**Background**
Families of children of about five with a missing hand ask for a light powered gripper for trying out grasping at home and at school. It has hooked fingers and a thumb. A small orthopaedic workshop makes each one to order for a single child, about ten a year. It has a bench, lathe, mill and desktop printers. Local suppliers offer casting, moulding, sheet cutting and forming, powder printing, wire erosion, springs, circuit boards and plating.

**Goals**
- Open to at least 45 mm between finger and thumb tips.
- Carry 0.3 kg of whatever the digits hook or enclose, such as a cup by its handle.
- Once closed, withstand 15 N prying the tips apart, with no power.
- Let an adult free the grip by hand with the supply off.
- Turn the fingers at about 30°/s in mid-stroke, and close within 4 s of the command ending.
- Be quiet enough not to draw attention in a classroom.
- Cost no more than €900 a hand in parts and bought-in work, with any tooling spread over one year's hands.

**Constraints**
- Knuckle to fingertip 45 to 60 mm; head at most 70 mm wide.
- Forearm part at most 25 mm wide and 45 mm deep; at most 310 mm long in all, with the fingers open.
- At most 100 g, without socket and supply.
- The workshop's socket strap and bench bracket both use two M3 screws, 20 mm apart, right through the forearm part.
- Power comes from a 6 V, 3 A bench supply, whose lead ends in a 4-pole JST XH plug.
- Indoor use at 10 to 35 °C, with occasional drips.
- A fingertip must not reach anything hot. Covers over hot parts must take a 30 N press.
- The workshop must be able to reach and adjust the whole mechanism with ordinary hand tools.

## Design

**What the grip has to carry**

The 0.3 kg payload is 2.9 N, so the 15 N that pries the tips apart governs the digits. With both digits moving, the tips part by about 62 mm per radian of knuckle. The knuckle must therefore resist 15 × 62 = 930 N·mm without power. Moving the empty hand takes far less. These are two separate jobs, and they get two mechanisms.

**A quiet drive in a 25 mm forearm**

A small gearmotor would fit and would waste less power, but its gears whine. Nickel-titanium wire that shortens when heated makes no noise, and it suits a long, narrow beam. Eight straight 0.2 mm wires, 155 mm long, lie in two rows of four. Each row is rated at 22 N, so together they pull about 45 N.

One wire of the same section would be 0.2 × √8 = 0.57 mm thick. Cooling time rises at least with diameter, so the 3 s expected of the thin wires would become more than 8 s.

The rows are in series: 2 × 1.12 Ω at 2.5 A is 14 W, within the supply's 18 W.

**Turning 4.5 mm into a 53 mm opening**

The wires pull a yoke, which pulls a 2 mm rod, a crosshead and a 15 mm link to a 5.2 mm crank. The knuckle turns 51°, from −6° to 45°, for 4.5 mm of rod travel. The latch takes another 0.2 mm. That makes 4.7 / 155 = 3% of the wire's length, where 4% is allowed. A longer crank would need less force but would use up that reserve.

A second link from the crank turns the thumb 23°, so one drive opens both sides.

**Closing by spring, holding by latch**

An extension spring on the thumb lever closes the hand and stretches the cooling wires. It pulls 18.6 N when closed. On a 13 mm lever, with the thumb turning 0.52 times as fast as the knuckle, that gives about 125 N·mm, or a 2 N pinch. A spring that held 930 N·mm would be seven times stronger. The wires and their 14 W would have to grow with it, to about 100 W.

So a latch holds the grip. Two pawls drop into ratchets on the crank. Their 21 gaps, 2.6° apart, cover the 51° stroke. The digits can close further but can't be pried open. The rod's first 0.2 mm lifts the pawls before the fingers move. A knee of the pull link lies open behind the middle knuckles, where a fingertip lifts the pawls by hand.

I estimate 87 N on the teeth, or 43 N on each: 43 / (0.95 × 0.33) = 137 MPa, as pawl and ratchet overlap by 0.95 mm. Nylon would crush at that. The teeth are wire-cut from hard 301 stainless strip.

**When the fingers are blocked**

The yoke pulls the rod through a compression spring preloaded to 40 N, since (78.5 − 58) mm × 1.96 N/mm = 40 N. A free opening needs about 39 N by estimate. That leaves 1 N, less than the scatter of spring and friction, so a higher preload must be worked out. With the fingers blocked the spring gives way, and reaches about 50 N. That is 50 / 0.251 mm² = 199 MPa in the wires, about a tenth over their rating. The yoke's friction may bring their pull to 54 N, a fifth over. Their maker must say if they last at that.

The wires pull 5.1 mm below the rod. Two guide pins, 15 mm apart in slots of the plates, keep the yoke from tilting.

**Four hooks and one thumb**

An even number of fingers leaves a gap on the centre line for the thumb, crank and links. Four fingers at 13 mm pitch make a pack 43 mm wide. They are 4 mm thick and reach 51 mm from the knuckle. If one finger takes all 15 N, its root sees 15 × 42 / (4 × 8.7² / 6) = 12 MPa, where printed nylon yields at about 45.

Fingers, spacers and crank are bonded into one block round a steel tie pin. The block carries the link forces across to the cheeks, so the 3.9 mm acetal shaft is loaded mainly at its ends, where it runs in two bronze bushes.

**A frame that opens from one side**

A closed tube would be stiffer, but the mechanism could not be laid in or adjusted. Two 3 mm plates stand 11 mm apart. Spacers and knuckle housing are bonded to the near plate. The far plate sits on two palm pins and comes off with five screws. Each of the two M3 mounting holes passes through both plates and a boss between them.

**Ten hands a year for €900 each**

A mould of some €3,000 would add €300 to every hand for one piece, and there are eleven nylon shapes. They are powder-printed in PA12 instead, which needs no tooling. Print scatter shapes the joints: bores that matter are reamed, and each spacer has one round peg socket while its other pegs sit in slots.

Flat links and the stop rod are laser-cut. Crosshead, spring seat and pull rod are turned from 7075 aluminium. Yoke and anchor block are phenolic laminate, which insulates and stands the wires' 90 °C. Pivot pins are mostly standard 2 mm dowels.

**Heat, current and leads**

A vented guard covers the rear half of the wires. Ahead of it they lie 8 mm deep between the plates, under the overload spring. A 1 mm shield, let 0.7 mm up into the yoke, covers them in the open notch behind it. A trip wire on the yoke opens a limit switch at the end of the wires' stroke. A separate timer circuit cuts the current if that fails.

Two 0.35 mm² silicone leads run from the anchor block in a loop, so the block can move 6.5 mm. They plug into a board in a case under the beam. The supply plug enters at the rear and is relieved by a cable tie. A skirted roof sheds drips past the board.

**Assembly and service**

The near plate, housing, palm pins and spacers are bonded and cured first. Then come the thumb, the finger pack, the closing spring, the anchor block, the yoke with its wires, and the spring rod. Board, guard and far plate follow.

Wire slack is set by an M3 screw at the rear, the closing spring by two nuts, and the trip wire by a set screw. All three can be reached with the hand complete.

**Check against the brief**

- **Opening:** 53 mm at the stops; that the wires reach it isn't shown, with 1 N to spare before the overload spring yields.
- **Payload, 0.3 kg:** met by calculation for hooked or enclosed things. The notched plates see 2.9 × 117 / (2 × 66 mm³) = 2.6 MPa, before the notch corner raises it two- or threefold, still far below 45. A smooth object held by friction alone is limited to about 50 g.
- **15 N without power:** to be tested. The tips give up to 2.9 mm before a tooth bites, and more elastically.
- **Release by hand:** provided at the knee; the force it takes under load is to be tested.
- **Speed and closing time:** estimated at 30°/s and 3 s, to be tested.
- **Noise:** to be tested. The latch and the switches click.
- **Cost:** not costed; quotes must be summed before release. Powder printing, laser-cut links and standard pins serve it.
- **Finger length and head width:** met, 51 mm and 59.6 mm over the shaft.
- **Forearm part:** met, about 20 mm wide over the screw heads and 37 mm deep over the switch lever.
- **Length:** met, 271 mm open. It is under 278 mm with the tension screw pushed right back.
- **Mass:** estimated at 75 to 83 g, so within 100 g; to be weighed.
- **Mounting and supply:** met for the M3 holes, 20 mm apart, and the 4-pole socket. The wires take 2.5 × 2.24 = 5.6 V of the 6 V; the loss in leads, switch and fuse has yet to be added.
- **Temperature and drips:** to be tested. The case drains but is not sealed.
- **Hot parts:** the guard isn't shown to take 30 N. One 3 mm rib alone would see 30 × 11 / 8 / (3 × 1.3² / 6) = 49 MPa, over nylon's 45. Its neighbours' share needs calculating, or the guard thickening. A 0.5 mm shield would miss it: pressed in mid-span it would reach about 270 MPa and touch the wires. At 1 mm the stress is 270 / 2² = 68 MPa and the sag an eighth, 30 × 15.7³ / (48 × 7000 × 0.87) = 0.4 mm. With 0.1 mm of play that makes 0.5 mm, and the wires lie 0.75 mm below. The shield under that press, the gaps round the overload spring, up to 6.2 mm, and a press on that spring are to be tested.
- **Access:** met between the plates, which screws alone open. The latch comes out only with the finger pack, and can't be adjusted; the workshop must be asked if that will do.

There are three more weak spots, all still open. The wires have only about a tenth of force in reserve when opening, which calls for more wire or a lighter closing spring. They free the latch under no more than about 10 N at the tips; above that the load must be eased first. The beam's notches may fail at about 45 N on the fingertips, an estimate still to be tested, so the hand must never bear a child's weight. A child of five will lean or fall on it all the same, so the instructions that go with each hand must allow it only when seated at a table with an adult alongside, and have it taken off before the child gets up. The plates must still be deepened at the notch, and the families asked about both limits.

design.py (build123d, millimetres) builds the pieces and their assembly, and ends with product, the parts list, where each made piece names the folder of its shop programs. Its other words: bodies: what moves as one, the first standing still; joins: how the copies of a body hold; joints: a tree, each at 0 in the pose drawn; after: joints that move first; holds_by: the pair that keeps a setting, or hand, or load; stops: copies that meet at the end of a range; loops: pins that close a linkage; followers: pushed along until they touch; springs: their two ends; cables: drawn only; order: each copy with the way it comes from, and how far; show: about six seconds of the product at work; stands: false if it is held, hung or bolted down; mounted: what a wall, door or bench holds; along: threaded on before the wire is fixed; yearly: how many are made in a year; spec: the ratings, loads, sizes and flows of such a product; turn: leaves its place by turning; drives: what moves each axis; tools: tool points with their payload. Part 1 of 3:

FILE: design.py
"""Child's prosthetic gripper: a spring closes it, a latch holds its grip, eight heated nickel-titanium wires open it."""

from math import acos, asin, atan2, cos, degrees, dist, radians, sin, sqrt, tan

from build123d import *


# Places are (x, z) from the knuckle axis: x toward the fingertips, z toward the back of the hand.
KNUCKLE_HEIGHT = 52.5
CLOSED, OPEN = -6, 45  # knuckle angles: the thumb 1 mm in between the middle fingers, and 53 mm open
LEAD_IN = 0.3
PRINT_PLAY = 0.2  # a side, between printed faces that slide or are bonded
STACK_PLAY = 0.4  # where the tolerances of several printed pieces add up
PRESS = 0.05  # on the diameter of what is pressed into nylon
RUN = 0.04  # off the diameter of what runs in a reamed bore
BOTTOM = (Align.CENTER, Align.CENTER, Align.MIN)

# Side plates
PLATE_T = 3
GAP = 11  # between the plates
INNER, OUTER = GAP / 2, GAP / 2 + PLATE_T
REAR_X = -220
BEAM_TOP, BEAM_BOTTOM = 4.5, -15.5
BEAM_MID = (BEAM_TOP + BEAM_BOTTOM) / 2
NOTCH_X, NOTCH_FLOOR, NOTCH_R = -66, -4, 1
SEAT_Z = -6.5  # the knuckle housing sits here
THUMB_PIVOT, LOBE_R = (-11, -39), 8
HEEL_ANGLE, HEEL_R, NECK_R = 52, 4, 4
PALM_FRONT = [(-7.5, -32.5), (-3.8, -16), (1, -9)]
PALM_WEB, PALM_WEB_R = [(-6, -33), (-5, -22.5), (-0.5, -13.7), (4.5, -10.4)], 0.8  # the far plate's fuller front edge
TOOTH_X, TOOTH_TOP, TOOTH_T = (-64.5, -56), -0.8, 1.2  # it stands in the near plate's notch
REAR_PIN, PALM_PIN_D = (-29.5, -11.5), 4
JIG_HOLE, JIG_HOLE_D = (-5.4, -16.4), 1  # locates the plate for reaming
ROOT_ROOM_R = 9.2  # clears the roots of the middle fingers
VENT_X, VENT_PITCH, VENT_RISE = -76, 5.2, 4.5
VENT_L, VENT_W, VENT_ANGLE = 6, 1.8, 53
VENT_PLACES = [*range(5), *range(15, 22)]  # the rear group
MOUNT_D, MOUNT_BOSS_D, MOUNT_PITCH, MOUNT_X, MOUNT_Z = 3.2, 6.4, 20, -131, -11.5  # M3 screws of a bench bracket or socket strap
MOUNT_HOLES = [(MOUNT_X + k * MOUNT_PITCH, MOUNT_Z) for k in (0, 1)]
POCKET_DEPTH, POCKET_TOP, POCKET_R = 1.8, 0.9, 1  # lighten the plates from inside, and leave air round the hot wires
POCKETS = [((-213.5, -190), (-10, POCKET_TOP)), ((-193, -141.5), (-14, POCKET_TOP)), ((-151, -135), (-10, 0)),
           ((-151, -110), (-8, POCKET_TOP)), ((-113, -70), (-8, 1.5)), ((-106, -70), (-12.5, 0))]
PALM_POCKET, PIN_LAND_W = [(-37, BEAM_BOTTOM), (-11, -14.3), (-11, -33.5), (-15, -33.5), (-17, -41)], 1.5
PEG_D, PEG_L, PEG_DEPTH = 3, 1.7, 2
PEG_SOCKET, SLOT_FLOAT = PEG_D + PRINT_PLAY, 1  # a slot is this much longer than wide, and takes up the prints' scatter in length
# The spacers are pegged and bonded to the near plate. The far plate is only screwed on, and opens the whole mechanism
REAR_TIE, MID_TIES = (REAR_X + 3, -13), [(MOUNT_X + MOUNT_PITCH / 2, MOUNT_Z), (NOTCH_X + 3, -10.5)]
REAR_PEGS = [(REAR_X + 3, -2.6), (-138, -13)]
TIES, TIE_PILOT_DEPTH = [REAR_TIE, *MID_TIES], 7.5
PIN_SCREW_D, PIN_SCREW_L, PIN_SCREW_HEAD_D, PIN_SCREW_HEAD_H, PIN_WASHER = 2, 5, 4, 1.6, (5, 2.2, 0.3)  # in the far end of each palm pin
PIN_TAP_DEPTH, PIN_HOLE_DEPTH, M2_PITCH = 5.5, 7, 0.4

# Fingers and knuckle
FINGER_COUNT, FINGER_PITCH, FINGER_T = 4, 13, 4
FINGER_YS = [(k - (FINGER_COUNT - 1) / 2) * FINGER_PITCH for k in range(FINGER_COUNT)]
FINGER_GAP, PACK_HALF = FINGER_PITCH - FINGER_T, FINGER_YS[-1] + FINGER_T / 2
GLUE_LINE = 0.15  # the pack is bonded in a comb that sets the pitch, and these lines take up the scatter of the prints
SPACER_L = FINGER_GAP - 2 * GLUE_LINE
FINGER_BACK = [(0, 3.8), (24.5, -9), (36.3, -24)]
FINGER_TIP, FINGER_TIP_R = (32.5, -36.5), 2.2
FINGER_PAD = [(31, -26), (20, -15.3), (0, -6.3)]
BEND_R, CROOK_R = 4, 1  # outside and inside of a digit's bends
HUB_R, SPACER_R, SPACER_LOBE_R, CRANK_R, CRANK_LOBE_R = 8, 5, 2.3, 5.5, 2.5
STOP_R, STOP_FLANKS, STOP_WEB = 5, (160, 200), 2.5  # a tooth on each cheek stands in a recess of the outer finger
SHAFT_BORE, SHAFT_D, DOWEL_D = 4, 3.9, 2
PIN_SEAT, METAL_SEAT = DOWEL_D - PRESS, 1.98  # of a dowel in nylon, and in aluminium
CHEEK_T, CHEEK_R = 3, 8
BUSH_NOSE = 0.8  # each bush stands this far inside its cheek, and takes the pack's thrust
CHEEK_IN = PACK_HALF + STACK_PLAY + BUSH_NOSE
CHEEK_OUT = CHEEK_IN + CHEEK_T
CHEEK_REAR, CHEEK_TOP, CHEEK_BOTTOM = -22.5, 6, -9.7
CHEEK_CHIN, CHIN_ANGLE = [(-2, CHEEK_BOTTOM), (-0.2, -8.5)], -74
BRIDGE_FRONT, BRIDGE_WALL = -11.5, 1.1
POWDER_HOLE_D, POWDER_HOLE_Y, POWDER_HOLE_ZS = 4, 13.5, (-5, 2)
GUSSET_FRONT, GUSSET_Z = -14, -12.5
BUSH_D, FLANGE_D, FLANGE_T = 5.5, 7, 0.8
RETAINER_D, RETAINER_L, RETAINER_SEAT, RETAINER_ANGLE = 1.6, 6.6, 1.5, 72  # a cross pin through each end of the shaft
RETAINER_Y, SHAFT_HALF = CHEEK_OUT + FLANGE_T + PRINT_PLAY + RETAINER_D / 2, CHEEK_OUT + FLANGE_T + 3.3
TIE_L, CRANK_PIN_L, CROSSHEAD_PIN_L, STOP_PIN_L = 40, 8, 8, 8

# Thumb, from its own pivot
THUMB_T, THUMB_W, THUMB_HUB_R, THUMB_BORE = 5, 10, 6, 4.1
THUMB_PAD = [(0, 5.2), (20, -6.5)]
THUMB_TIP, THUMB_TIP_R = (36, -3), 2.1
THUMB_BACK = [(19.7, -14), (0, -4)]
LINK_EYE, SPRING_EYE, ROD_EYE = (-9, 8.5), (-12, 13.4), (-10, 19.3)
LEVER_R, FORK_W, FORK_ROOT_R = 3, 5, 6.2
WASHER_BORE, WASHER_D, WASHER_T = 4.3, 9, 0.8
WASHER_SEAT = THUMB_W / 2 + WASHER_T + PRINT_PLAY - INNER

# Crank and links: the pull link opens the fingers, the coupling link ties them to the thumb
PULL_CRANK, PULL_ANGLE, PULL_LINK_L = 5.2, 74, 15
COUPLING_CRANK, COUPLING_ANGLE = 6.5, -29
LINK_T, LINK_W, LINK_EYE_R, LINK_BORE = 1, 2.6, 2.2, 2.05
PULL_EYE_R = 2
LINK_SLOT = LINK_T + 2 * PRINT_PLAY
CRANK_WEB = [(-HUB_R, -1.8), (2, -1.8), (3.5, -0.4), (HUB_R, -0.4), (HUB_R, 2.2), (0, 2.8), (-HUB_R, -0.4)]

# Grip latch: a pawl on each end of the crosshead pin hooks into a ratchet on each face of the crank, so the digits can close but not be pried open
# The pawls are also pinned to a knee of the pull link. The wires' first pull takes up the play in the link's rear eye, and that lifts them; with the wires slack, their springs drop them in.
# A fingertip on the knee, which lies open behind the middle knuckles, frees the cold hand.
KNEE_ARM, KNEE_ANGLE, KNEE_SEAT, LOOSE_EYE, LOOSE_EYE_R = 5.6, 28, 1.99, 2.6, 2.1  # from the crosshead pin and the link's axis
RATCHET_R, RATCHET_T, RATCHET_PIN_ANGLE = 13, 1.5, 198  # its teeth lie on an arc about the tie pin
GAP_COUNT, GAPS_AHEAD, GAP_PITCH, GAP_DEPTH, GAP_ANGLE, GAP_ROOT_R = 21, 3, 0.6, 0.45, 64, 0.13  # gaps between those teeth; the depth is to the sharp vee
PAWL_T, PAWL_Y, PAWL_W, PAWL_CLEAR, PAWL_NOSE = 1.2, 3.2, 1.8, 0.3, 6
PAWL_REACH, PAWL_DROP = 60, 4.5  # degrees round the ratchet from the crosshead pin to the pawl's tooth, and about the knee from lifted to home
LATCH_EYE_R = 1.9
LATCHED_GRIP = 15  # newtons between the tips that the latch holds without power; the wires free it under up to 10
PAWL_SPRING_D, PAWL_SPRING_WIRE, PAWL_SPRING_COILS, PAWL_SPRING_FREE, PAWL_SPRING_L = 2.8, 0.2, 16, 24, 9.4
PAWL_SPRING_X, PAWL_SPRING_Z, NIB_L, NIB_W = CHEEK_REAR + BRIDGE_WALL, -5.2, 1.5, 1.9
PAWL_ROOM_Y, PAWL_ROOM_X, PAWL_ROOM_FLOOR = (2.2, 4.3), -19.8, -10
RATCHET_SEAT = SPACER_L / 2 - RATCHET_T - GLUE_LINE

# Pull rod, overload spring and yoke: the wires pull the yoke back, and the yoke pulls the rod through the preloaded spring.
# At the rod the closing spring and the pawl springs take 31 N, and 39 N with friction. The overload spring yields at 40 N.
# With the fingers blocked shut it passes 50 N, or 200 MPa in the wires: a tenth over what they bear at every stroke, and well under what stretches them for good.
ROD_Z, ROD_D, ROD_BORE = 1.5, 2, 2.4  # the rod passes freely through the yoke, and is only pulled
YOKE_BACK, YOKE_TOP, YOKE_FOOT, YOKE_FOOT_TOP = -42.5, 3.8, 3, -0.8
YOKE_FRONT, YOKE_W, YOKE_FOOT_BOTTOM = -24, 10.4, -6
LEG_X, LEG_L, LEG_BOTTOM = -37, 4, -11  # the yoke's leg carries the front guide pin
TAIL_L, TAIL_R = 15, 3.5  # its web runs on behind the leg as a tail, which carries the rear one
GUIDE_Z, GUIDE_PIN_L, GUIDE_SLOT_W = -8.5, 14, 2.2  # they run in both plates, and keep the wires, which pull below the rod, from cocking the yoke
GUIDE_PINS = [(LEG_X - k * TAIL_L, GUIDE_Z) for k in (0, 1)]
OVERTRAVEL = 1.3  # of the yoke, from the open hand to the end of those slots
CROSSHEAD_D, CROSSHEAD_NOSE, CROSSHEAD_SLOT, CROSSHEAD_SLOT_L = 5, 2.5, 1.2, 5.5
ROD_IN, ROD_TAP_DEPTH, ROD_THREAD_L = 5.5, 4.7, 6.5
DOG_D, DOG_L = 1.5, 1.2  # each end of the rod is screwed home on this point, with threadlocker, and so fixes the preload
GUIDE_WALL, LINK_ROOM_L = 1.7, 4  # round the rear palm pin in the tongue, and for the pull link in the front of the crosshead's guide
TONGUE_TOP, TONGUE_BOTTOM, TONGUE_HALF = -6.4, -11.5, INNER - PRINT_PLAY / 2
OVERLOAD_D, OVERLOAD_WIRE = 3.8, 0.75
OVERLOAD_L, OVERLOAD_COILS, OVERLOAD_FREE = 58, 58, 78.5  # 1.96 N/mm
SEAT_D, SEAT_L, SEAT_SLOT_W, SEAT_SLOT_DEPTH = 4.2, 7.5, 1, 0.8
SEAT_X = YOKE_BACK - OVERLOAD_L
ROD_L = YOKE_FRONT - SEAT_X + 2 * ROD_IN

# Two rows of four straight shape-memory wires, with a flat ring crimp at each end of a row; a brass bridge under the yoke puts the rows in series.
# They are thin so that they cool in about 3 s, and long so that the hand takes only three quarters of their 4 % stroke.
WIRE_Z, WIRE_Y = -3.6, 3.2
WIRE_D, ROW_COUNT, WIRE_PITCH = 0.2, 4, 1
ROW = [(k - (ROW_COUNT - 1) / 2) * WIRE_PITCH for k in range(ROW_COUNT)]
RING_D, RING_BORE, RING_T = 4.4, 2.2, 0.5
CRIMP_W, CRIMP_T, CRIMP_NECK, CRIMP_FROM, CRIMP_L, CRIMP_IN = 4, 1.3, 2.6, 5.2, 3, 0.8
BRIDGE_X, BRIDGE_W, BRIDGE_T, BRIDGE_EYE_R = YOKE_FRONT - 2.6, 3, 0.5, 2
BRIDGE_Z = WIRE_Z + CRIMP_T / 2
YOKE_UNDER = BRIDGE_Z + BRIDGE_T
GROOVE_W, YOKE_WEB = 2.3, 2.4  # the wires run through a groove in each flank of the yoke
SHIELD_X, SHIELD_T = (NOTCH_X - 1.5, -38), 1  # bonded in those grooves, the shield keeps fingers off the wires in the notch; its rear end never leaves the plates
SHIELD_TOP = YOKE_UNDER + 0.7  # the grooves rise that far into the yoke, so the shield can sag under a press and still clear the wires

# Trip wire: it goes back with the yoke and opens the limit switch once the wires have shortened by their stroke, whether the fingers follow or not.
# A set screw clamps it in a lug of the yoke's leg, where it is slid to its setting from outside, with the hand complete.
TRIP_D, TRIP_Z = 0.8, -18.8
TRIP_R, TRIP_HOLE, TRIP_SETTING = 2.8, 0.9, 2  # the setting goes that far each way
TRIP_LATE = 0.2  # of the yoke, from the open hand to the switch's click; the yoke can go 1.1 further, and the wires 1.25
TRIP_GROOVE = TRIP_D + 2 * STACK_PLAY
SET_D, SET_PITCH, SET_L, SET_KEY = 1.6, 0.35, 3, 0.7
CLAMP_W, CLAMP_BOTTOM = 3.5, TRIP_Z - TRIP_D / 2 - SET_L
TRIP_Y = (YOKE_W - CLAMP_W) / 2

# Middle spacer: the floor under the notch, the fin between the rows of wires, the keel that carries the stop rod, and behind it the post of the spring hook
FLOOR_FRONT, FLOOR_Z = -39, -17.2
FLOOR_T, LIP_FRONT, LIP_TOP = 1.2, -45, -13.5
FIN_X, FIN_T, REST_L, REST_TOP, WEB_T = (-79, -60.5), 1.8, 5.5, -0.6, 3
STOP_ROD_L, STOP_ROD_Z, STOP_ROD_H, STOP_ROD_T, STOP_ROD_EYE_R = 77, -22.5, 3.2, 2, 2.5
LEDGE_FRONT, LEDGE_Z = -77.5, -18
KEEL_FRONT, KEEL_BOTTOM = -82, -24.8
KEEL_REAR, KEEL_CHAMFER, CHANNEL_TOP, CHANNEL_W = -105, 1.5, -19, STOP_ROD_T + 2 * STACK_PLAY
LEDGE_POCKET_X, LEDGE_POCKET_W, LEDGE_POCKET_Z = (-103.8, -78.7), 14.6, -17
KEEL_WALL, KEEL_POCKET_Z = 1.2, -20.3
STOP_SLOT_W, STOP_SLOT_END, STOP_SPARE = 2.4, 4.5, 0.8
HOOK_LUG_X, HOOK_LUG_D, HOOK_LUG_BORE = (-122.8, -119.3), 4.4, 1.9

# Closing spring and its hook. The spring also stretches the cooling wires, with 23 N after friction where they need 18;
# once the fingers meet an object, the wires relax as they finish cooling, and leave its force to the grip
CLOSING_D, CLOSING_WIRE, CLOSING_COILS = 4.2, 0.7, 54
CLOSING_FREE = 46.5  # wound open, without initial tension: 1.06 N/mm, 18.6 N closed, a pinch of 2 N after friction
HOOK_D, HOOK_X, HOOK_Z, HOOK_R, HOOK_TIP, HOOK_LEAN = 1.4, -87.5, -27.6, 2.1, 2.5, 40
HOOK_KINK_X, HOOK_KINK_ANGLE, HOOK_KINK_R, HOOK_RISE = -104.5, 30, 2.5, 1.4
HOOK_RETURN_ANGLE = 45  # back to the spring's axis
HOOK_END, HOOK_THREAD_D, HOOK_THREAD_PITCH, HOOK_THREAD_L = -126.3, 1.6, 0.35, 11  # two nuts on its rolled M1.6 thread set the spring's pull, by 2.3 N each way
HOOK_NUT_FLATS, HOOK_NUT_H = 3.2, 1.3

# Rear spacer, anchor block and terminals
WALL_T, WALL_TOP, LIMB_T = 6, -0.8, 1.4
EYE_L, EYE_W, EYE_H, CABLE_TIE = 7, 4, 3.2, (3.2, 1.6)
ANCHOR_TRAVEL = 6.5  # 4.7 that the block falls back when the cold hand is freed and pulled open, and the rest for the tension screw
ANCHOR_L, ANCHOR_H, ANCHOR_CORNER = 12.5, 7, 0.6
ANCHOR_FRONT, ANCHOR_W = REAR_X + WALL_T + ANCHOR_TRAVEL + ANCHOR_L, GAP - 2 * PRINT_PLAY
ANCHOR_TOP = WIRE_Z - CRIMP_T / 2 - RING_T
LIMB_TOP, SCREW_Z = ANCHOR_TOP - ANCHOR_H - PRINT_PLAY, ANCHOR_TOP - ANCHOR_H / 2
SCREW_D, SCREW_L, SCREW_HEAD_D, SCREW_HEAD_H, SCREW_KEY = 3, 18, 5.5, 3, 2.5
SCREW_HOLE, ANCHOR_HOLE = 3.4, 3.2
SCREW_X = REAR_X + SCREW_HEAD_H + PRINT_PLAY
NUT_FLATS, NUT_H, NUT_METAL_H, NUT_RING_D = 5.5, 4, 2.4, 5.2
NUT_WALL, NUT_SLOT_L, NUT_SLOT_W, NUT_RELIEF_D = 2.5, 4.6, 5.7, 2
TERMINAL_X, TERMINAL_SCREW_D, TERMINAL_SCREW_L = ANCHOR_FRONT - 3, 2, 6
TERMINAL_HEAD_D, TERMINAL_HEAD_H, TERMINAL_KEY = 3.8, 2, 1.5
LOCK_WASHER_D, LOCK_WASHER_BORE, LOCK_WASHER_T = 4.4, 2.1, 0.5
LUG_D, LUG_FROM, LUG_L, LUG_BEND = 2.2, 4.2, 4, 25  # back to back with its crimp, and bent down, away from the hot wire
LEAD_D, LEAD_LOOP_X, LEAD_Z = 1.3, -162, -14.4

# Take-up spring: it pushes on the tension screw's tip and keeps the wires taut; their working pull holds the screw's head on the wall
TAKE_UP_D, TAKE_UP_WIRE, TAKE_UP_COILS, TAKE_UP_FREE = 2.8, 0.25, 18, 18.5  # 1.4 N, and 0.8 N after 5 mm
POST_X, POST_T, POST_W, POST_PEG_D, POST_PEG_L = REAR_X + 29, 1.8, 3.4, 2, 6
TAKE_UP_L = POST_X - SCREW_X - SCREW_L

# Guard over the hot wires: both its edges lie, all along, in blind grooves of the plates. It is closed over the terminals
GUARD_T, GUARD_Z, GUARD_FRONT, GUARD_IN = 1.3, 2, -113.5, 1.1
GUARD_REAR, GUARD_PLAY = REAR_X + 1.2, 0.3
GUARD_VENT_X, GUARD_VENT_COUNT, GUARD_VENT_PITCH, GUARD_VENT_L, GUARD_VENT_W = -152, 14, 5, 9.6, 2

# Driver board and its case
BOARD_L, BOARD_W, BOARD_T, BOARD_R = 64, 14, 1, 1
BOARD_X, BOARD_TOP = -172.5, -19.4
BOARD_Z = BOARD_TOP - BOARD_T
CASE_FRONT = -129.2
CASE_WALL, CASE_DEPTH, CASE_R, CASE_BOSS_D, LAMP_WINDOW = 0.9, 8.2, 2, 6.6, 2
CASE_ENDS = -BOARD_L / 2 - PRINT_PLAY - CASE_WALL, CASE_FRONT - BOARD_X
BOARD_HOLES, BOARD_HOLE_D = (-17.5, 19.3), 2.4  # along the board, from its middle
SWITCH_AT, SOCKET_AT, BUTTON_AT, LAMP_AT = (0, -3.2), (-12.3, 1.5), 11.5, (2, 2.8)
SWITCH_L, SWITCH_W, SWITCH_H, SWITCH_PITCH, SWITCH_HOLE = 12.7, 6.9, 8, 4.7, 1.6
LEVER_L, LEVER_W, LEVER_H, LEVER_TRAVEL, LEVER_SINK = 4, 3, 4, 4, 1
BUTTON_W, BUTTON_BODY_H, BUTTON_D, BUTTON_H, BUTTON_TRAVEL = 6, 3.5, 3.5, 9.5, 0.25
BUTTON_SINK, TAB_PITCH, TAB_SPAN = 1, 4.5, 9
COLLAR_D, COLLAR_BORE, COLLAR_DEPTH = 8.5, 6.5, BUTTON_H + 0.5  # only a fingertip gets at the button
LIMIT_L, LIMIT_H, LIMIT_T, LIMIT_PITCH, LIMIT_PIN, LIMIT_HOLE = 13.3, 6.5, 5.3, 5.08, (0.5, 0.9), 1.2  # it lies across the board's front end
LIMIT_PINS_AT = BOARD_L / 2 - LIMIT_H - 1.7
BLADE_HINGE, BLADE_HINGE_D, BLADE_L, BLADE_TAIL, BLADE_W, BLADE_T = (0.5, -5.4), 1.4, 11.5, 0.95, 3.2, 0.3
BLADE_EAR_R, BLADE_PIN_L = 1.1, 4.4
BLADE_REST, BLADE_TRIP, BLADE_TRAVEL = 22, 11, 20  # slope of its lever at rest and where it switches, and its whole swing
XH_PITCH, XH_END, XH_W, XH_H, XH_WALL, XH_FLOOR, XH_MATED = 2.5, 2.45, 5.8, 7, 0.8, 2, 9.8  # JST XH plugs and sockets
XH_OFFSET = 0.55  # of the housing from its pins
XH_PIN, XH_HOLE, XH_SETBACK, XH_POST, XH_SILL, XH_RIM, PIN_L = 0.64, 1, 2.2, 4, 1, 1, 3.2
XH_DROP, INLET_AT = XH_W / 2 - XH_OFFSET, XH_H + XH_SETBACK - BOARD_L / 2
BOSS_D, PILOT_D, BOSS_SEAT = 5, 1.7, 2.4
TAPPING_D, TAPPING_L, TAPPING_HEAD_D, TAPPING_HEAD_H = 2.2, 9.5, 4.2, 1.8

# Roof of the rear spacer: it shuts the board off from the wire channel, and sheds what comes through the vents over the case's rim
ROOF_T, ROOF_TOP, SKIRT_T, SKIRT_H = 0.8, BEAM_BOTTOM - STACK_PLAY, 0.8, 1
ROOF_Z, ROOF_HALF = ROOF_TOP - ROOF_T, OUTER + PRINT_PLAY + SKIRT_T
ROOF_X = [BOARD_X + x + side * (PRINT_PLAY + SKIRT_T) for x, side in zip(CASE_ENDS, (-1, 1))]
HOOD_X, HOOD_TOP, HOOD_HALF = (-187, -167.8), -12, XH_PITCH / 2 + XH_END + STACK_PLAY + ROOF_T  # over the wire socket and its plug
LEAD_WINDOW, SPINE_T, PEG_BOSS_D = (5.2, 2.6), 1.6, 4


def polar(r, angle, centre=(0, 0)):
    return (centre[0] + r * cos(radians(angle)), centre[1] + r * sin(radians(angle)))


def heading(a, b):
    return degrees(atan2(b[1] - a[1], b[0] - a[0]))


def tangent(point, centre, r, side):
    """Where a line from the point touches the circle."""
    return polar(r, heading(centre, point) + side * degrees(acos(r / dist(point, centre))), centre)


def on_thumb(eye, angle=0):
    """Where a point of the thumb lies once the thumb has opened by that angle."""
    return polar(dist((0, 0), eye), heading((0, 0), eye) - angle, THUMB_PIVOT)


PULL_PIN, COUPLING_PIN = polar(PULL_CRANK, PULL_ANGLE), polar(COUPLING_CRANK, COUPLING_ANGLE)
COUPLING_LINK_L = dist(COUPLING_PIN, on_thumb(LINK_EYE))


def thumb_angle(knuckle):
    """The four-bar of crank, coupling link and thumb lever."""
    pin, lever = polar(COUPLING_CRANK, COUPLING_ANGLE + knuckle), dist((0, 0), LINK_EYE)
    span = dist(pin, THUMB_PIVOT)
    return heading((0, 0), LINK_EYE) - heading(THUMB_PIVOT, pin) - degrees(acos((span**2 + lever**2 - COUPLING_LINK_L**2) / (2 * span * lever)))


def crosshead_x(knuckle):
    x, z = polar(PULL_CRANK, PULL_ANGLE + knuckle)
    return x - sqrt(PULL_LINK_L**2 - (z - ROD_Z) ** 2)


def stop_pin_x(knuckle):
    x, z = on_thumb(ROD_EYE, thumb_angle(knuckle))
    return x - sqrt(STOP_ROD_L**2 - (z - STOP_ROD_Z) ** 2)


CROSSHEAD_PIN, STOP_PIN = (crosshead_x(0), ROD_Z), (stop_pin_x(0), STOP_ROD_Z)
PULL_LINK_ANGLE = heading(CROSSHEAD_PIN, PULL_PIN)
KNEE, KNEE_PIN = polar(KNEE_ARM, KNEE_ANGLE), polar(KNEE_ARM, PULL_LINK_ANGLE + KNEE_ANGLE, CROSSHEAD_PIN)
LOOSE_EYE_AT = polar((LOOSE_EYE - DOWEL_D) / 2, KNEE_ANGLE - 90)
RATCHET_PIN = polar(COUPLING_CRANK, RATCHET_PIN_ANGLE)
PAWL_CENTRE = polar(dist(KNEE_PIN, PULL_PIN), heading(KNEE_PIN, PULL_PIN) - PAWL_DROP, KNEE_PIN)  # comes onto the tie pin as the pawl drops
PAWL_SEAT = (PAWL_SPRING_X + PAWL_SPRING_L, PAWL_SPRING_Z)
GAP_STEP = degrees(GAP_PITCH / RATCHET_R)
LAST_GAP = 180 + degrees(asin((PULL_PIN[1] - ROD_Z) / dist(CROSSHEAD_PIN, PAWL_CENTRE))) + PAWL_REACH + GAPS_AHEAD * GAP_STEP
FIRST_GAP = LAST_GAP - (GAP_COUNT - 1) * GAP_STEP
PRY_ANGLE = heading((0, 0), FINGER_TIP) + 90
CROSSHEAD_L = CROSSHEAD_PIN[0] + CROSSHEAD_NOSE - YOKE_FRONT
CLOSE_STROKE, OPEN_STROKE = (crosshead_x(0) - crosshead_x(a) for a in (CLOSED, OPEN))  # 4.5 mm in all, 2.9 % of a wire's free length of 155 mm
LATCH_STROKE = (PULL_LINK_L - dist(CROSSHEAD_PIN, PAWL_CENTRE)) / cos(radians(PULL_LINK_ANGLE))  # 0.2 mm more lift the pawls
YOKE_TRAVEL = OPEN_STROKE + OVERTRAVEL
BLADE_PIVOT = (BOARD_X + BOARD_L / 2 + BLADE_HINGE[0], BOARD_Z - LIMIT_T / 2)
TRIP_X = BLADE_PIVOT[0] + (TRIP_Y - BLADE_HINGE[1]) * tan(radians(BLADE_TRIP)) + (BLADE_T + TRIP_D) / 2 + OPEN_STROKE + TRIP_LATE
TRIP_FRONT, TRIP_BOTTOM = LEG_X + LEG_L / 2 + TRIP_SETTING, BOARD_Z - CASE_DEPTH + PRINT_PLAY
HOOK_BITE = (HOOK_X, HOOK_Z)
SPRING_ENDS = [(HOOK_X + HOOK_R - (HOOK_D + CLOSING_WIRE) / 2, HOOK_Z), polar((DOWEL_D + CLOSING_WIRE) / 2, heading(HOOK_BITE, on_thumb(SPRING_EYE)), on_thumb(SPRING_EYE))]
CLOSING_L = dist(*SPRING_ENDS)


def outline(points, radii):
    """A closed outline with a radius at each corner."""
    with BuildSketch() as sketch:
        with BuildLine():
            FilletPolyline(*points, radius=radii, close=True)
        make_face()
    return sketch.sketch


def block(xs, half_width, zs):
    """A box between two x and two z, centred on the middle plane."""
    return Solid.make_box(xs[1] - xs[0], 2 * half_width, zs[1] - zs[0], Plane((xs[0], -half_width, zs[0])))


def bore(d, length):
    """A bore along z, centred on the origin, with a lead-in at each mouth."""
    r, h = d / 2, length / 2
    with BuildPart() as tool:
        with BuildSketch(Plane.XZ):
            Polygon((0, -h), (r + LEAD_IN, -h), (r, LEAD_IN - h), (r, h - LEAD_IN), (r + LEAD_IN, h), (0, h), align=None)
        revolve(axis=Axis.Z)
    return tool.part


def peg(d=PEG_D, length=PEG_L):
    """A locating peg, standing on the origin."""
    with BuildPart() as part:
        Cylinder(d / 2, length, align=BOTTOM)
        chamfer(part.faces().sort_by(Axis.Z)[-1].edges(), LEAD_IN)
    return part.part


def across(point, y=0, angle=0):
    """A place whose z axis runs through the plates toward the near side."""
    return Location((point[0], y, point[1]), (90, 0, angle))


def along(x, z, y=0):
    """A place whose z axis runs along the forearm toward the fingertips."""
    return Location((x, y, z), (0, 90, 0))


def both_sides(points, y):
    return [Location((x, side * y, z), (-side * 90, 0, 0)) for x, z in points for side in (-1, 1)]


def far_side(points, y):
    return both_sides(points, y)[1::2]


def side_plate():
    """What the two plates share; the inner face lies on z = 0."""
    heel = polar(LOBE_R, 270 - HEEL_ANGLE, THUMB_PIVOT)
    crook = (heel[0] - (BEAM_BOTTOM - heel[1]) / tan(radians(HEEL_ANGLE)), BEAM_BOTTOM)
    stops, palm = (-YOKE_TRAVEL, STOP_SPARE - CLOSE_STROKE), outline(PALM_POCKET, POCKET_R)
    with BuildPart() as plate:
        with BuildSketch() as side:
            with BuildLine():
                FilletPolyline((NOTCH_X, BEAM_TOP), (REAR_X, BEAM_TOP), (REAR_X, BEAM_BOTTOM), crook, heel, radius=[0, 0, HEEL_R])
                Polyline(heel, THUMB_PIVOT, PALM_FRONT[0])
                ThreePointArc(*PALM_FRONT)
                Polyline(PALM_FRONT[-1], (PALM_FRONT[-1][0], SEAT_Z), (CHEEK_REAR, SEAT_Z), (CHEEK_REAR, NOTCH_FLOOR))
                FilletPolyline((CHEEK_REAR, NOTCH_FLOOR), (NOTCH_X, NOTCH_FLOOR), (NOTCH_X, BEAM_TOP), radius=NOTCH_R)
            make_face()
            with Locations(THUMB_PIVOT):
                Circle(LOBE_R)
            fillet(side.vertices().sort_by_distance(PALM_FRONT[0])[0], NECK_R)
            Circle(ROOT_ROOM_R, mode=Mode.SUBTRACT)
            for row in (-1, 1):
                with Locations(*[(VENT_X - k * VENT_PITCH, BEAM_MID + row * VENT_RISE) for k in VENT_PLACES]):
                    SlotOverall(VENT_L, VENT_W, rotation=-row * VENT_ANGLE, mode=Mode.SUBTRACT)
            with Locations(JIG_HOLE):
                Circle(JIG_HOLE_D / 2, mode=Mode.SUBTRACT)
            with Locations(*MOUNT_HOLES):
                Circle(MOUNT_D / 2, mode=Mode.SUBTRACT)
        extrude(amount=PLATE_T)
        with BuildSketch():
            for (x0, x1), (z0, z1) in POCKETS:
                with Locations((x0, z0)):
                    RectangleRounded(x1 - x0, z1 - z0, POCKET_R, align=Align.MIN)
            add(palm)
            for eye in (LINK_EYE, SPRING_EYE, ROD_EYE):  # a land along the path of each lever pin keeps it in
                SlotArc(Edge.make_three_point_arc(*[on_thumb(eye, thumb_angle(a)) for a in (CLOSED, 0, OPEN)]), PIN_LAND_W, mode=Mode.SUBTRACT)
            for (x, z), way in zip(GUIDE_PINS, (1, -1)):  # the yoke is level with its front pin on the floor of one slot, and its rear pin on the roof of the other
                with Locations((x + sum(stops) / 2, z + way * (GUIDE_SLOT_W - DOWEL_D) / 2)):
                    RectangleRounded(stops[1] - stops[0] + DOWEL_D, GUIDE_SLOT_W, DOWEL_D / 2)
        extrude(amount=POCKET_DEPTH, mode=Mode.SUBTRACT)
        with Locations((GUARD_REAR - PRINT_PLAY, GUARD_Z)):  # groove of the guard
            Box(GUARD_FRONT - GUARD_REAR + 2 * PRINT_PLAY, GUARD_T + GUARD_PLAY, GUARD_IN + PRINT_PLAY, align=Align.MIN, mode=Mode.SUBTRACT)
        with Locations(*[(*p, PLATE_T / 2) for p in (THUMB_PIVOT, REAR_PIN)]):
            add(bore(PALM_PIN_D, PLATE_T), mode=Mode.SUBTRACT)
    return plate.part


def make_near_plate():
    side = side_plate()
    with BuildPart() as plate:
        add(side)
        with Locations((TOOTH_X[0], NOTCH_FLOOR)):
            Box(TOOTH_X[1] - TOOTH_X[0], TOOTH_TOP - NOTCH_FLOOR, TOOTH_T, align=Align.MIN)
        with BuildSketch():  # one round socket locates each spacer, and its other pegs lie in slots that point there
            with Locations(REAR_TIE, MID_TIES[0]):
                Circle(PEG_SOCKET / 2)
            with Locations(REAR_PEGS[1], MID_TIES[1]):
                SlotCenterToCenter(SLOT_FLOAT, PEG_SOCKET)
            with Locations(REAR_PEGS[0]):
                SlotCenterToCenter(SLOT_FLOAT, PEG_SOCKET, rotation=90)
        extrude(amount=PEG_DEPTH, mode=Mode.SUBTRACT)
    return plate.part


def make_far_plate():
    side = side_plate()
    with BuildPart() as plate:
        mirror(side, about=Plane.XY)
        with BuildSketch() as web:
            with BuildLine():
                ThreePointArc(*PALM_WEB[:3])
                Polyline(*PALM_WEB[2:], PALM_FRONT[-1], (THUMB_PIVOT[0], PALM_FRONT[1][1]), (THUMB_PIVOT[0], PALM_WEB[0][1]), PALM_WEB[0])
            make_face()
            fillet(web.vertices().sort_by(Axis.X)[-1], PALM_WEB_R)
        extrude(amount=PLATE_T, dir=(0, 0, -1))
        with Locations((HOOD_X[0] - PRINT_PLAY, BEAM_BOTTOM)):  # room for the hood of the rear spacer
            Box(HOOD_X[1] - HOOD_X[0] + 2 * PRINT_PLAY, HOOD_TOP - BEAM_BOTTOM, SOCKET_AT[1] + HOOD_HALF + PRINT_PLAY - INNER, align=(Align.MIN, Align.MIN, Align.MAX), mode=Mode.SUBTRACT)
        with BuildSketch():  # it clears the gusset and the bridge of the housing, so it can be lifted off its pins
            for front, bottom in ((GUSSET_FRONT, GUSSET_Z), (BRIDGE_FRONT, CHEEK_BOTTOM)):
                with Locations((CHEEK_REAR - PRINT_PLAY, bottom - PRINT_PLAY)):
                    RectangleRounded(front - CHEEK_REAR + 2 * PRINT_PLAY, -bottom, 2 * PRINT_PLAY, align=Align.MIN)
            Circle(ROOT_ROOM_R)
            with Locations(*MID_TIES):
                SlotCenterToCenter(SLOT_FLOAT, BOARD_HOLE_D)
            with Locations(REAR_TIE):  # round: this screw hands the plate its half of the wires' pull
                Circle(BOARD_HOLE_D / 2)
        extrude(amount=-PLATE_T, mode=Mode.SUBTRACT)
        with BuildSketch():  # the palm pins locate this plate, so its pegs, like its two middle screws, lie in slots along the beam
            with Locations(*REAR_PEGS):
                SlotCenterToCenter(SLOT_FLOAT, PEG_SOCKET)
        extrude(amount=-PEG_DEPTH, mode=Mode.SUBTRACT)
    return plate.part


def make_knuckle_housing():
    crown = tangent((CHEEK_REAR, CHEEK_TOP), (0, 0), CHEEK_R, -1)
    chin = polar(CHEEK_R, CHIN_ANGLE)
    bridge_top = CHEEK_TOP + (BRIDGE_FRONT - CHEEK_REAR) * tan(radians(heading((CHEEK_REAR, CHEEK_TOP), crown)))
    flank, back = OUTER + PRINT_PLAY, CHEEK_REAR + BRIDGE_WALL
    (upper, lower), tooth_w = [polar(HUB_R, a) for a in STOP_FLANKS], CHEEK_IN - PACK_HALF + FINGER_T
    with BuildPart() as housing:
        with BuildSketch(Plane.XZ.offset(CHEEK_IN), Plane.XZ.offset(-CHEEK_OUT)):  # cheeks
            with BuildLine():
                Polyline(crown, (CHEEK_REAR, CHEEK_TOP), (CHEEK_REAR, CHEEK_BOTTOM), CHEEK_CHIN[0])
                ThreePointArc(*CHEEK_CHIN, chin)
                ThreePointArc(chin, (CHEEK_R, 0), crown)
            make_face()
        extrude(amount=CHEEK_T)
        with BuildSketch(Plane.XZ):  # bridge between them
            Polygon((CHEEK_REAR, CHEEK_BOTTOM), (BRIDGE_FRONT, CHEEK_BOTTOM), (BRIDGE_FRONT, bridge_top), (CHEEK_REAR, CHEEK_TOP), align=None)
        extrude(amount=CHEEK_IN, both=True)
        with BuildSketch(Plane.YZ.offset(CHEEK_REAR)):  # gussets down to the plates
            Polygon((-CHEEK_IN, CHEEK_BOTTOM), (-flank, GUSSET_Z), (flank, GUSSET_Z), (CHEEK_IN, CHEEK_BOTTOM), align=None)
        extrude(amount=GUSSET_FRONT - CHEEK_REAR)
        for y0, y1, floor in ((flank + BRIDGE_WALL, CHEEK_OUT - BRIDGE_WALL, CHEEK_BOTTOM), (TONGUE_HALF + PRINT_PLAY, flank, SEAT_Z)):  # lightening pockets
            with BuildSketch(Plane.XZ.offset(y0), Plane.XZ.offset(-y1)):
                Polygon((back, floor + BRIDGE_WALL), (BRIDGE_FRONT, floor + BRIDGE_WALL), (BRIDGE_FRONT, bridge_top - BRIDGE_WALL), (back, CHEEK_TOP - BRIDGE_WALL), align=None)
            extrude(amount=y1 - y0, mode=Mode.SUBTRACT)
        with BuildSketch(Plane.YZ.offset(back)):  # and in the gussets, open to the pockets above
            rib = flank + BRIDGE_WALL
            Polygon((rib, GUSSET_Z + BRIDGE_WALL), ((rib + CHEEK_IN) / 2, CHEEK_BOTTOM), ((rib + CHEEK_IN) / 2, 0), (rib, 0), align=None)
            mirror(about=Plane.YZ)
        extrude(amount=GUSSET_FRONT - BRIDGE_WALL - back, mode=Mode.SUBTRACT)
        with BuildSketch(Plane.YZ.offset(BRIDGE_FRONT)):  # a front wall closes each outer pocket to a box, which the cheeks can't twist
            with Locations((rib, CHEEK_BOTTOM)):
                Rectangle(CHEEK_OUT - BRIDGE_WALL - rib, CHEEK_TOP - CHEEK_BOTTOM, align=Align.MIN)
            with Locations(*[(POWDER_HOLE_Y, z) for z in POWDER_HOLE_ZS]):
                Circle(POWDER_HOLE_D / 2, mode=Mode.SUBTRACT)
            mirror(about=Plane.YZ)
        extrude(amount=-BRIDGE_WALL)
        with BuildSketch(Plane.XZ.offset(CHEEK_IN - tooth_w), Plane.XZ.offset(-CHEEK_IN)):  # stop teeth, each webbed to the rear wall
            Polygon((0, 0), upper, (BRIDGE_FRONT, upper[1]), (BRIDGE_FRONT, lower[1]), lower, align=None)
            Rectangle(-CHEEK_REAR, STOP_WEB, align=(Align.MAX, Align.CENTER))
            Circle(STOP_R + STACK_PLAY, mode=Mode.SUBTRACT)
        extrude(amount=tooth_w)
        with Locations((CHEEK_REAR, -flank, GUSSET_Z)):  # saddle over the near plate
            Box(BRIDGE_FRONT - CHEEK_REAR, flank - TONGUE_HALF, SEAT_Z - GUSSET_Z, align=Align.MIN, mode=Mode.SUBTRACT)
        with BuildSketch(Plane.XZ):  # tongue between the plates, under the yoke
            Polygon((BRIDGE_FRONT, TONGUE_TOP), (REAR_PIN[0], TONGUE_TOP), (REAR_PIN[0], TONGUE_BOTTOM), (BRIDGE_FRONT, TONGUE_BOTTOM), align=None)
            with Locations(REAR_PIN):
                Circle(PALM_PIN_D / 2 + GUIDE_WALL)
        extrude(amount=TONGUE_HALF, both=True)
        with Locations(along((CHEEK_REAR + BRIDGE_FRONT) / 2, ROD_Z)):  # crosshead guide
            add(bore(CROSSHEAD_D, BRIDGE_FRONT - CHEEK_REAR), mode=Mode.SUBTRACT)
        add(block((BRIDGE_FRONT - LINK_ROOM_L, BRIDGE_FRONT), LINK_T / 2 + STACK_PLAY, (ROD_Z, CHEEK_R)), mode=Mode.SUBTRACT)  # room for the pull link
        with Locations((PAWL_ROOM_X, 0, ROD_Z)):  # and for its loose eye
            Box(BRIDGE_FRONT - PAWL_ROOM_X, LINK_T + 2 * STACK_PLAY, CROSSHEAD_D + 2 * PRINT_PLAY, align=(Align.MIN, Align.CENTER, Align.CENTER), mode=Mode.SUBTRACT)
        add(block((KNEE_PIN[0] - OPEN_STROKE - DOWEL_D / 2 - STACK_PLAY, BRIDGE_FRONT), PAWL_Y, (ROD_Z, CHEEK_R)), mode=Mode.SUBTRACT)  # and for the knee pin
        with BuildSketch(Plane.XZ.offset(PAWL_ROOM_Y[0]), Plane.XZ.offset(-PAWL_ROOM_Y[1])):  # a slot for each pawl, open above for its knee
            mouth, ceiling = BRIDGE_FRONT - LINK_ROOM_L, ROD_Z + LATCH_EYE_R + STACK_PLAY
            Polygon((PAWL_ROOM_X, PAWL_SPRING_Z), (mouth, PAWL_ROOM_FLOOR), (BRIDGE_FRONT, PAWL_ROOM_FLOOR), (BRIDGE_FRONT, CHEEK_R), (mouth, CHEEK_R),
                    (mouth, bridge_top - BRIDGE_WALL), (PAWL_ROOM_X, ceiling), align=None)
        extrude(amount=PAWL_ROOM_Y[1] - PAWL_ROOM_Y[0], mode=Mode.SUBTRACT)
        with Locations(*[along(PAWL_SPRING_X, PAWL_SPRING_Z, y) for y in (-PAWL_Y, PAWL_Y)]):  # bores of the pawl springs
            Cylinder(PAWL_SPRING_D / 2 + PRINT_PLAY, BRIDGE_FRONT - PAWL_SPRING_X, align=BOTTOM, mode=Mode.SUBTRACT)
        with Locations(across(REAR_PIN)):
            add(bore(PALM_PIN_D, 2 * TONGUE_HALF), mode=Mode.SUBTRACT)
        with Locations(across((0, 0))):
            add(bore(BUSH_D, 2 * CHEEK_OUT), mode=Mode.SUBTRACT)
    return housing.part

def make_middle_spacer():
    stops, shield = (stop_pin_x(CLOSED) - STOP_SPARE, stop_pin_x(OPEN)), SHIELD_TOP - SHIELD_T - PRINT_PLAY
    lug_back, lug_front = HOOK_LUG_X
    with BuildPart() as spacer:
        add(block((KEEL_REAR, LEDGE_FRONT), OUTER, (LEDGE_Z, BEAM_BOTTOM)))  # ledge under the plates
        add(block(LEDGE_POCKET_X, LEDGE_POCKET_W / 2, (LEDGE_POCKET_Z, BEAM_BOTTOM)), mode=Mode.SUBTRACT)
        add(block((KEEL_REAR, KEEL_FRONT), INNER, (KEEL_BOTTOM, LEDGE_Z)))  # keel
        chamfer(spacer.faces().sort_by(Axis.Z)[0].edges().sort_by(Axis.X)[0], KEEL_CHAMFER)  # room for the hook's hump at its slackest setting
        add(block((KEEL_REAR, KEEL_FRONT), CHANNEL_W / 2, (KEEL_BOTTOM, CHANNEL_TOP)), mode=Mode.SUBTRACT)
        with Locations((LEDGE_POCKET_X[0], KEEL_WALL - INNER, KEEL_POCKET_Z)):  # this pocket lightens the keel, and drains the ledge into the channel
            Box(KEEL_FRONT - KEEL_WALL - LEDGE_POCKET_X[0], INNER - KEEL_WALL - CHANNEL_W / 2, LEDGE_POCKET_Z - KEEL_POCKET_Z, align=Align.MIN, mode=Mode.SUBTRACT)
        with BuildSketch(Plane.XZ.offset(STOP_SLOT_END)):  # its front end stops a thumb that is forced open, which would buckle the coupling link
            with Locations((sum(stops) / 2, STOP_ROD_Z)):
                SlotOverall(stops[1] - stops[0] + DOWEL_D, STOP_SLOT_W)
        extrude(amount=-GAP, mode=Mode.SUBTRACT)
        with BuildSketch(Plane.XZ):  # floor: a channel that closes the beam and stiffens it under the notch
            Polygon((LEDGE_FRONT, FLOOR_Z), (FLOOR_FRONT, FLOOR_Z), (FLOOR_FRONT, FLOOR_Z + FLOOR_T), (LIP_FRONT, FLOOR_Z + FLOOR_T), (LIP_FRONT, LIP_TOP),
                    (KEEL_FRONT, LIP_TOP), (KEEL_FRONT, BEAM_BOTTOM), (LEDGE_FRONT, BEAM_BOTTOM), align=None)
        extrude(amount=INNER, both=True)
        add(block((KEEL_FRONT, LIP_FRONT), INNER - FLOOR_T, (FLOOR_Z + FLOOR_T, LIP_TOP)), mode=Mode.SUBTRACT)
        with Locations((KEEL_REAR, TRIP_Y - TRIP_GROOVE / 2, TRIP_Z - TRIP_GROOVE / 2)):  # groove of the trip wire
            Box(KEEL_FRONT - KEEL_REAR, INNER, TRIP_GROOVE, align=Align.MIN, mode=Mode.SUBTRACT)
        with Locations((LIP_FRONT, TRIP_Y - CLAMP_W / 2 - STACK_PLAY, FLOOR_Z)):  # notch for the yoke's clamp
            Box(FLOOR_FRONT - LIP_FRONT, INNER, FLOOR_T, align=Align.MIN, mode=Mode.SUBTRACT)
        with BuildSketch(Plane.XZ):  # fin: it backs the shield, and behind that the overload spring
            rest = FIN_X[0] + REST_L
            Polygon((NOTCH_X, FLOOR_Z), (FIN_X[1], FLOOR_Z), (FIN_X[1], shield), (rest, shield), (rest, REST_TOP), (FIN_X[0], REST_TOP), (FIN_X[0], NOTCH_FLOOR), (NOTCH_X, MOUNT_Z), align=None)
        extrude(amount=FIN_T / 2, both=True)
        with BuildSketch(Plane.YZ.offset(LEDGE_POCKET_X[0])):  # a second rest cradles the spring seat when a finger presses on it
            with Locations((0, ROD_Z)):
                Rectangle(FIN_T, ROD_Z - BEAM_BOTTOM, align=(Align.CENTER, Align.MAX))
                Circle(SEAT_D / 2 + STACK_PLAY, mode=Mode.SUBTRACT)
        extrude(amount=-REST_L)
        add(block((MOUNT_X, KEEL_REAR + FLOOR_T), INNER, (BEAM_BOTTOM, BEAM_BOTTOM + FLOOR_T)))  # rear floor
        with BuildSketch(Plane.XZ):  # spine, and the post of the spring hook
            Polygon((MOUNT_X, MOUNT_Z), (MOUNT_X, BEAM_BOTTOM), (lug_back, BEAM_BOTTOM), (lug_back, HOOK_Z), (lug_front, HOOK_Z), (lug_front, KEEL_BOTTOM),
                    (KEEL_REAR, CHANNEL_TOP), (KEEL_REAR, BEAM_BOTTOM), MOUNT_HOLES[1], align=None)
        extrude(amount=WEB_T / 2, both=True)
        with Locations(along(lug_back, HOOK_Z)):
            Cylinder(HOOK_LUG_D / 2, lug_front - lug_back, align=BOTTOM)
            Cylinder(HOOK_LUG_BORE / 2, lug_front - lug_back, align=BOTTOM, mode=Mode.SUBTRACT)
        for places, d in ((MOUNT_HOLES, MOUNT_BOSS_D), (MID_TIES, BOSS_D)):
            with Locations(*[across(p) for p in places]):
                Cylinder(d / 2, GAP)
        with Locations(*[across(p) for p in MOUNT_HOLES]):
            Cylinder(MOUNT_D / 2, GAP, mode=Mode.SUBTRACT)
        with Locations(*[across(p, -INNER) for p in MID_TIES]):
            add(peg())
        with Locations(*[across(p, INNER) for p in MID_TIES]):
            Cylinder(PILOT_D / 2, TIE_PILOT_DEPTH, align=BOTTOM, mode=Mode.SUBTRACT)
    return spacer.part


def make_rear_spacer():
    wall, bosses, under = REAR_X + WALL_T, [(BOARD_X + x, 0, BOARD_TOP) for x in BOARD_HOLES], LIMB_TOP - LIMB_T
    hood, (peg_x, peg_z) = Location((0, SOCKET_AT[1], 0)), REAR_PEGS[1]
    with BuildPart() as spacer:
        with BuildSketch(Plane.XZ):  # end wall, and the limb on which the anchor block slides
            Polygon((REAR_X, BEAM_BOTTOM), (wall, BEAM_BOTTOM), (wall, under), (POST_X, under), (POST_X, LIMB_TOP), (wall, LIMB_TOP), (wall, WALL_TOP), (REAR_X, WALL_TOP), align=None)
        extrude(amount=INNER, both=True)
        with BuildSketch(Plane.XZ):  # post of the take-up spring
            top = SCREW_Z + POST_W / 2
            Polygon((POST_X, under), (POST_X + POST_T, LIMB_TOP), (POST_X + POST_T, top), (POST_X, top), align=None)
        extrude(amount=POST_W / 2, both=True)
        with Locations(Location((POST_X, 0, SCREW_Z), (0, -90, 0))):
            add(peg(POST_PEG_D, POST_PEG_L))
        with BuildSketch(Plane.XZ):  # eye for the cable tie that relieves the supply plug
            with Locations((REAR_X + EYE_L / 2, BEAM_BOTTOM)):
                Rectangle(EYE_L, EYE_H, align=(Align.CENTER, Align.MAX))
                Rectangle(*CABLE_TIE, align=(Align.CENTER, Align.MAX), mode=Mode.SUBTRACT)
        extrude(amount=EYE_W / 2, both=True)
        with Locations(Location((REAR_X, 0, SCREW_Z), (0, -90, 0))):
            CounterBoreHole(SCREW_HOLE / 2, SCREW_HEAD_D / 2 + PRINT_PLAY, SCREW_X - REAR_X, WALL_T)
        add(block(ROOF_X, ROOF_HALF, (ROOF_Z - SKIRT_H, ROOF_TOP)))  # roof, with a skirt round the case's rim
        add(block((ROOF_X[0] + SKIRT_T, ROOF_X[1] - SKIRT_T), ROOF_HALF - SKIRT_T, (ROOF_Z - SKIRT_H, ROOF_Z)), mode=Mode.SUBTRACT)
        add(block((wall, HOOD_X[0]), SPINE_T / 2, (ROOF_TOP, under)))  # spines from the end wall, and to the front pegs
        add(block((bosses[1][0], peg_x), SPINE_T / 2, (ROOF_TOP, peg_z)))
        add(block((HOOD_X[1] - ROOF_T, HOOD_X[1]), INNER, (ROOF_TOP, LEAD_Z)))  # strut between the plates' lower edges
        with Locations(across(REAR_PEGS[1])):
            Cylinder(PEG_BOSS_D / 2, GAP)
        add(block(HOOD_X, HOOD_HALF, (ROOF_TOP, HOOD_TOP)).moved(hood))
        add(block((HOOD_X[0] + ROOF_T, HOOD_X[1] - ROOF_T), HOOD_HALF - ROOF_T, (ROOF_Z, HOOD_TOP - ROOF_T)).moved(hood), mode=Mode.SUBTRACT)
        with Locations((HOOD_X[1], SOCKET_AT[1], HOOD_TOP - ROOF_T)):  # above a sill, the leads come out
            Box(2 * ROOF_T, *LEAD_WINDOW, align=(Align.CENTER, Align.CENTER, Align.MAX), mode=Mode.SUBTRACT)
        with Locations(*bosses):  # bosses of the board, with blind pilot holes
            Cylinder(BOSS_D / 2, HOOD_TOP - BOARD_TOP, align=BOTTOM)
            Cylinder(PILOT_D / 2, HOOD_TOP - ROOF_T - BOARD_TOP, align=BOTTOM, mode=Mode.SUBTRACT)
        with Locations(*both_sides(REAR_PEGS, INNER), across(REAR_TIE, -INNER)):
            add(peg())
        with Locations(across(REAR_TIE, INNER)):  # printed solid, and drilled at assembly through the far plate's hole
            Cylinder(PILOT_D / 2, TIE_PILOT_DEPTH, align=BOTTOM, mode=Mode.SUBTRACT)
    return spacer.part


def make_wire_guard():
    with BuildPart() as guard:
        add(block((GUARD_REAR, GUARD_FRONT), INNER + GUARD_IN, (GUARD_Z, GUARD_Z + GUARD_T)))
        add(block((GUARD_REAR, GUARD_REAR + GUARD_T), INNER - PRINT_PLAY, (WALL_TOP + PRINT_PLAY, GUARD_Z)))  # rear apron
        with BuildSketch(Plane.XY.offset(GUARD_Z)):
            with Locations((GUARD_VENT_X, 0)), GridLocations(GUARD_VENT_PITCH, 0, GUARD_VENT_COUNT, 1):
                SlotOverall(GUARD_VENT_L, GUARD_VENT_W, rotation=90)
        extrude(amount=GUARD_T, mode=Mode.SUBTRACT)
    return guard.part


def make_wire_shield():
    with BuildPart() as shield:  # forked round the web of the yoke
        add(block(SHIELD_X, YOKE_W / 2, (0, SHIELD_T)))
        add(block((YOKE_BACK - YOKE_FOOT, SHIELD_X[1]), (YOKE_WEB + PRINT_PLAY) / 2, (0, SHIELD_T)), mode=Mode.SUBTRACT)
    return shield.part


def digit(upper, tip, tip_r, lower, upper_r, lower_r, hub_r):
    """The side of a finger or thumb: a hub, straight phalanges and a round tip."""
    points = [*upper, tangent(upper[-1], tip, tip_r, -1), tangent(lower[0], tip, tip_r, 1), *lower]
    phalanges = outline(points[::-1], [0, *[lower_r] * (len(lower) - 1), 0, 0, *[upper_r] * (len(upper) - 1), 0])
    with BuildSketch() as sketch:
        add(phalanges)
        Circle(hub_r)
        with Locations(tip):
            Circle(tip_r)
    return sketch.sketch


def make_finger():
    side = digit(FINGER_BACK, FINGER_TIP, FINGER_TIP_R, FINGER_PAD, BEND_R, CROOK_R, HUB_R)
    with BuildPart() as finger:
        extrude(side, amount=FINGER_T / 2, both=True)
        with BuildSketch():  # the shoulders of this recess are the open and the closed stop
            Polygon((0, 0), polar(2 * HUB_R, STOP_FLANKS[0] - OPEN), polar(2 * HUB_R, STOP_FLANKS[1] - CLOSED), align=None)
            Circle(STOP_R, mode=Mode.SUBTRACT)
        extrude(amount=FINGER_T / 2, both=True, mode=Mode.SUBTRACT)
        add(bore(SHAFT_BORE, FINGER_T), mode=Mode.SUBTRACT)
        with Locations(PULL_PIN):
            add(bore(LINK_BORE, FINGER_T), mode=Mode.SUBTRACT)
    return finger.part


def make_finger_spacer():
    with BuildPart() as spacer:
        with BuildSketch():
            Circle(SPACER_R)
            with Locations(polar(PULL_CRANK / 2, PULL_ANGLE)):
                SlotCenterToCenter(PULL_CRANK, 2 * SPACER_LOBE_R, rotation=PULL_ANGLE)
        extrude(amount=SPACER_L / 2, both=True)
        add(bore(SHAFT_BORE, SPACER_L), mode=Mode.SUBTRACT)
        with Locations(PULL_PIN):
            add(bore(LINK_BORE, SPACER_L), mode=Mode.SUBTRACT)
    return spacer.part


def make_crank():
    with BuildPart() as crank:
        with BuildSketch():
            Circle(CRANK_R)
            with Locations(polar(PULL_CRANK / 2, PULL_ANGLE)):
                SlotCenterToCenter(PULL_CRANK, 2 * CRANK_LOBE_R, rotation=PULL_ANGLE)
            with Locations(COUPLING_PIN, RATCHET_PIN):
                Circle(LATCH_EYE_R + PRINT_PLAY, mode=Mode.SUBTRACT)
        extrude(amount=SPACER_L / 2, both=True)
        with BuildSketch():  # the ratchets sit on the faces of these two lobes
            for angle, r in ((COUPLING_ANGLE, CRANK_LOBE_R), (RATCHET_PIN_ANGLE, PULL_EYE_R)):
                with Locations(polar(COUPLING_CRANK / 2, angle)):
                    SlotCenterToCenter(COUPLING_CRANK, 2 * r, rotation=angle)
        extrude(amount=RATCHET_SEAT, both=True)
        with BuildSketch():  # a slot for each link, above and below the web
            Circle(2 * HUB_R)
            Polygon(*CRANK_WEB, align=None, mode=Mode.SUBTRACT)
        extrude(amount=LINK_SLOT / 2, both=True, mode=Mode.SUBTRACT)
        add(bore(SHAFT_D - PRESS, SPACER_L), mode=Mode.SUBTRACT)
        with Locations(PULL_PIN):
            add(bore(PIN_SEAT, SPACER_L), mode=Mode.SUBTRACT)
        with Locations(COUPLING_PIN, RATCHET_PIN):
            add(bore(PIN_SEAT, 2 * RATCHET_SEAT), mode=Mode.SUBTRACT)
    return crank.part


def vee():
    """A gap of the ratchet, and the tooth of the pawl: it opens from the origin along x."""
    side = 2 * GAP_PITCH
    return outline([polar(side, GAP_ANGLE / 2), (0, 0), polar(side, -GAP_ANGLE / 2)], [0, GAP_ROOT_R, 0])


def make_ratchet():
    gap, first, last = vee(), FIRST_GAP - 1.5 * GAP_STEP, LAST_GAP + GAP_STEP
    with BuildPart() as ratchet:
        with BuildSketch():
            with BuildLine():
                rim = CenterArc(PULL_PIN, RATCHET_R, first, last - first)
                Polyline(rim @ 1, tangent(polar(RATCHET_R, last, PULL_PIN), COUPLING_PIN, LATCH_EYE_R, 1), (0, 0),
                         tangent(polar(RATCHET_R, first, PULL_PIN), RATCHET_PIN, LATCH_EYE_R, -1), rim @ 0)
            make_face()
            Circle(CRANK_R + PRINT_PLAY, mode=Mode.SUBTRACT)
            with Locations(COUPLING_PIN, RATCHET_PIN):
                Circle(LATCH_EYE_R)
                Circle(LINK_BORE / 2, mode=Mode.SUBTRACT)
            with Locations(PULL_PIN), PolarLocations(RATCHET_R - GAP_DEPTH, GAP_COUNT, FIRST_GAP, GAP_COUNT * GAP_STEP):
                add(gap, mode=Mode.SUBTRACT)
        extrude(amount=RATCHET_T / 2, both=True)
    return ratchet.part
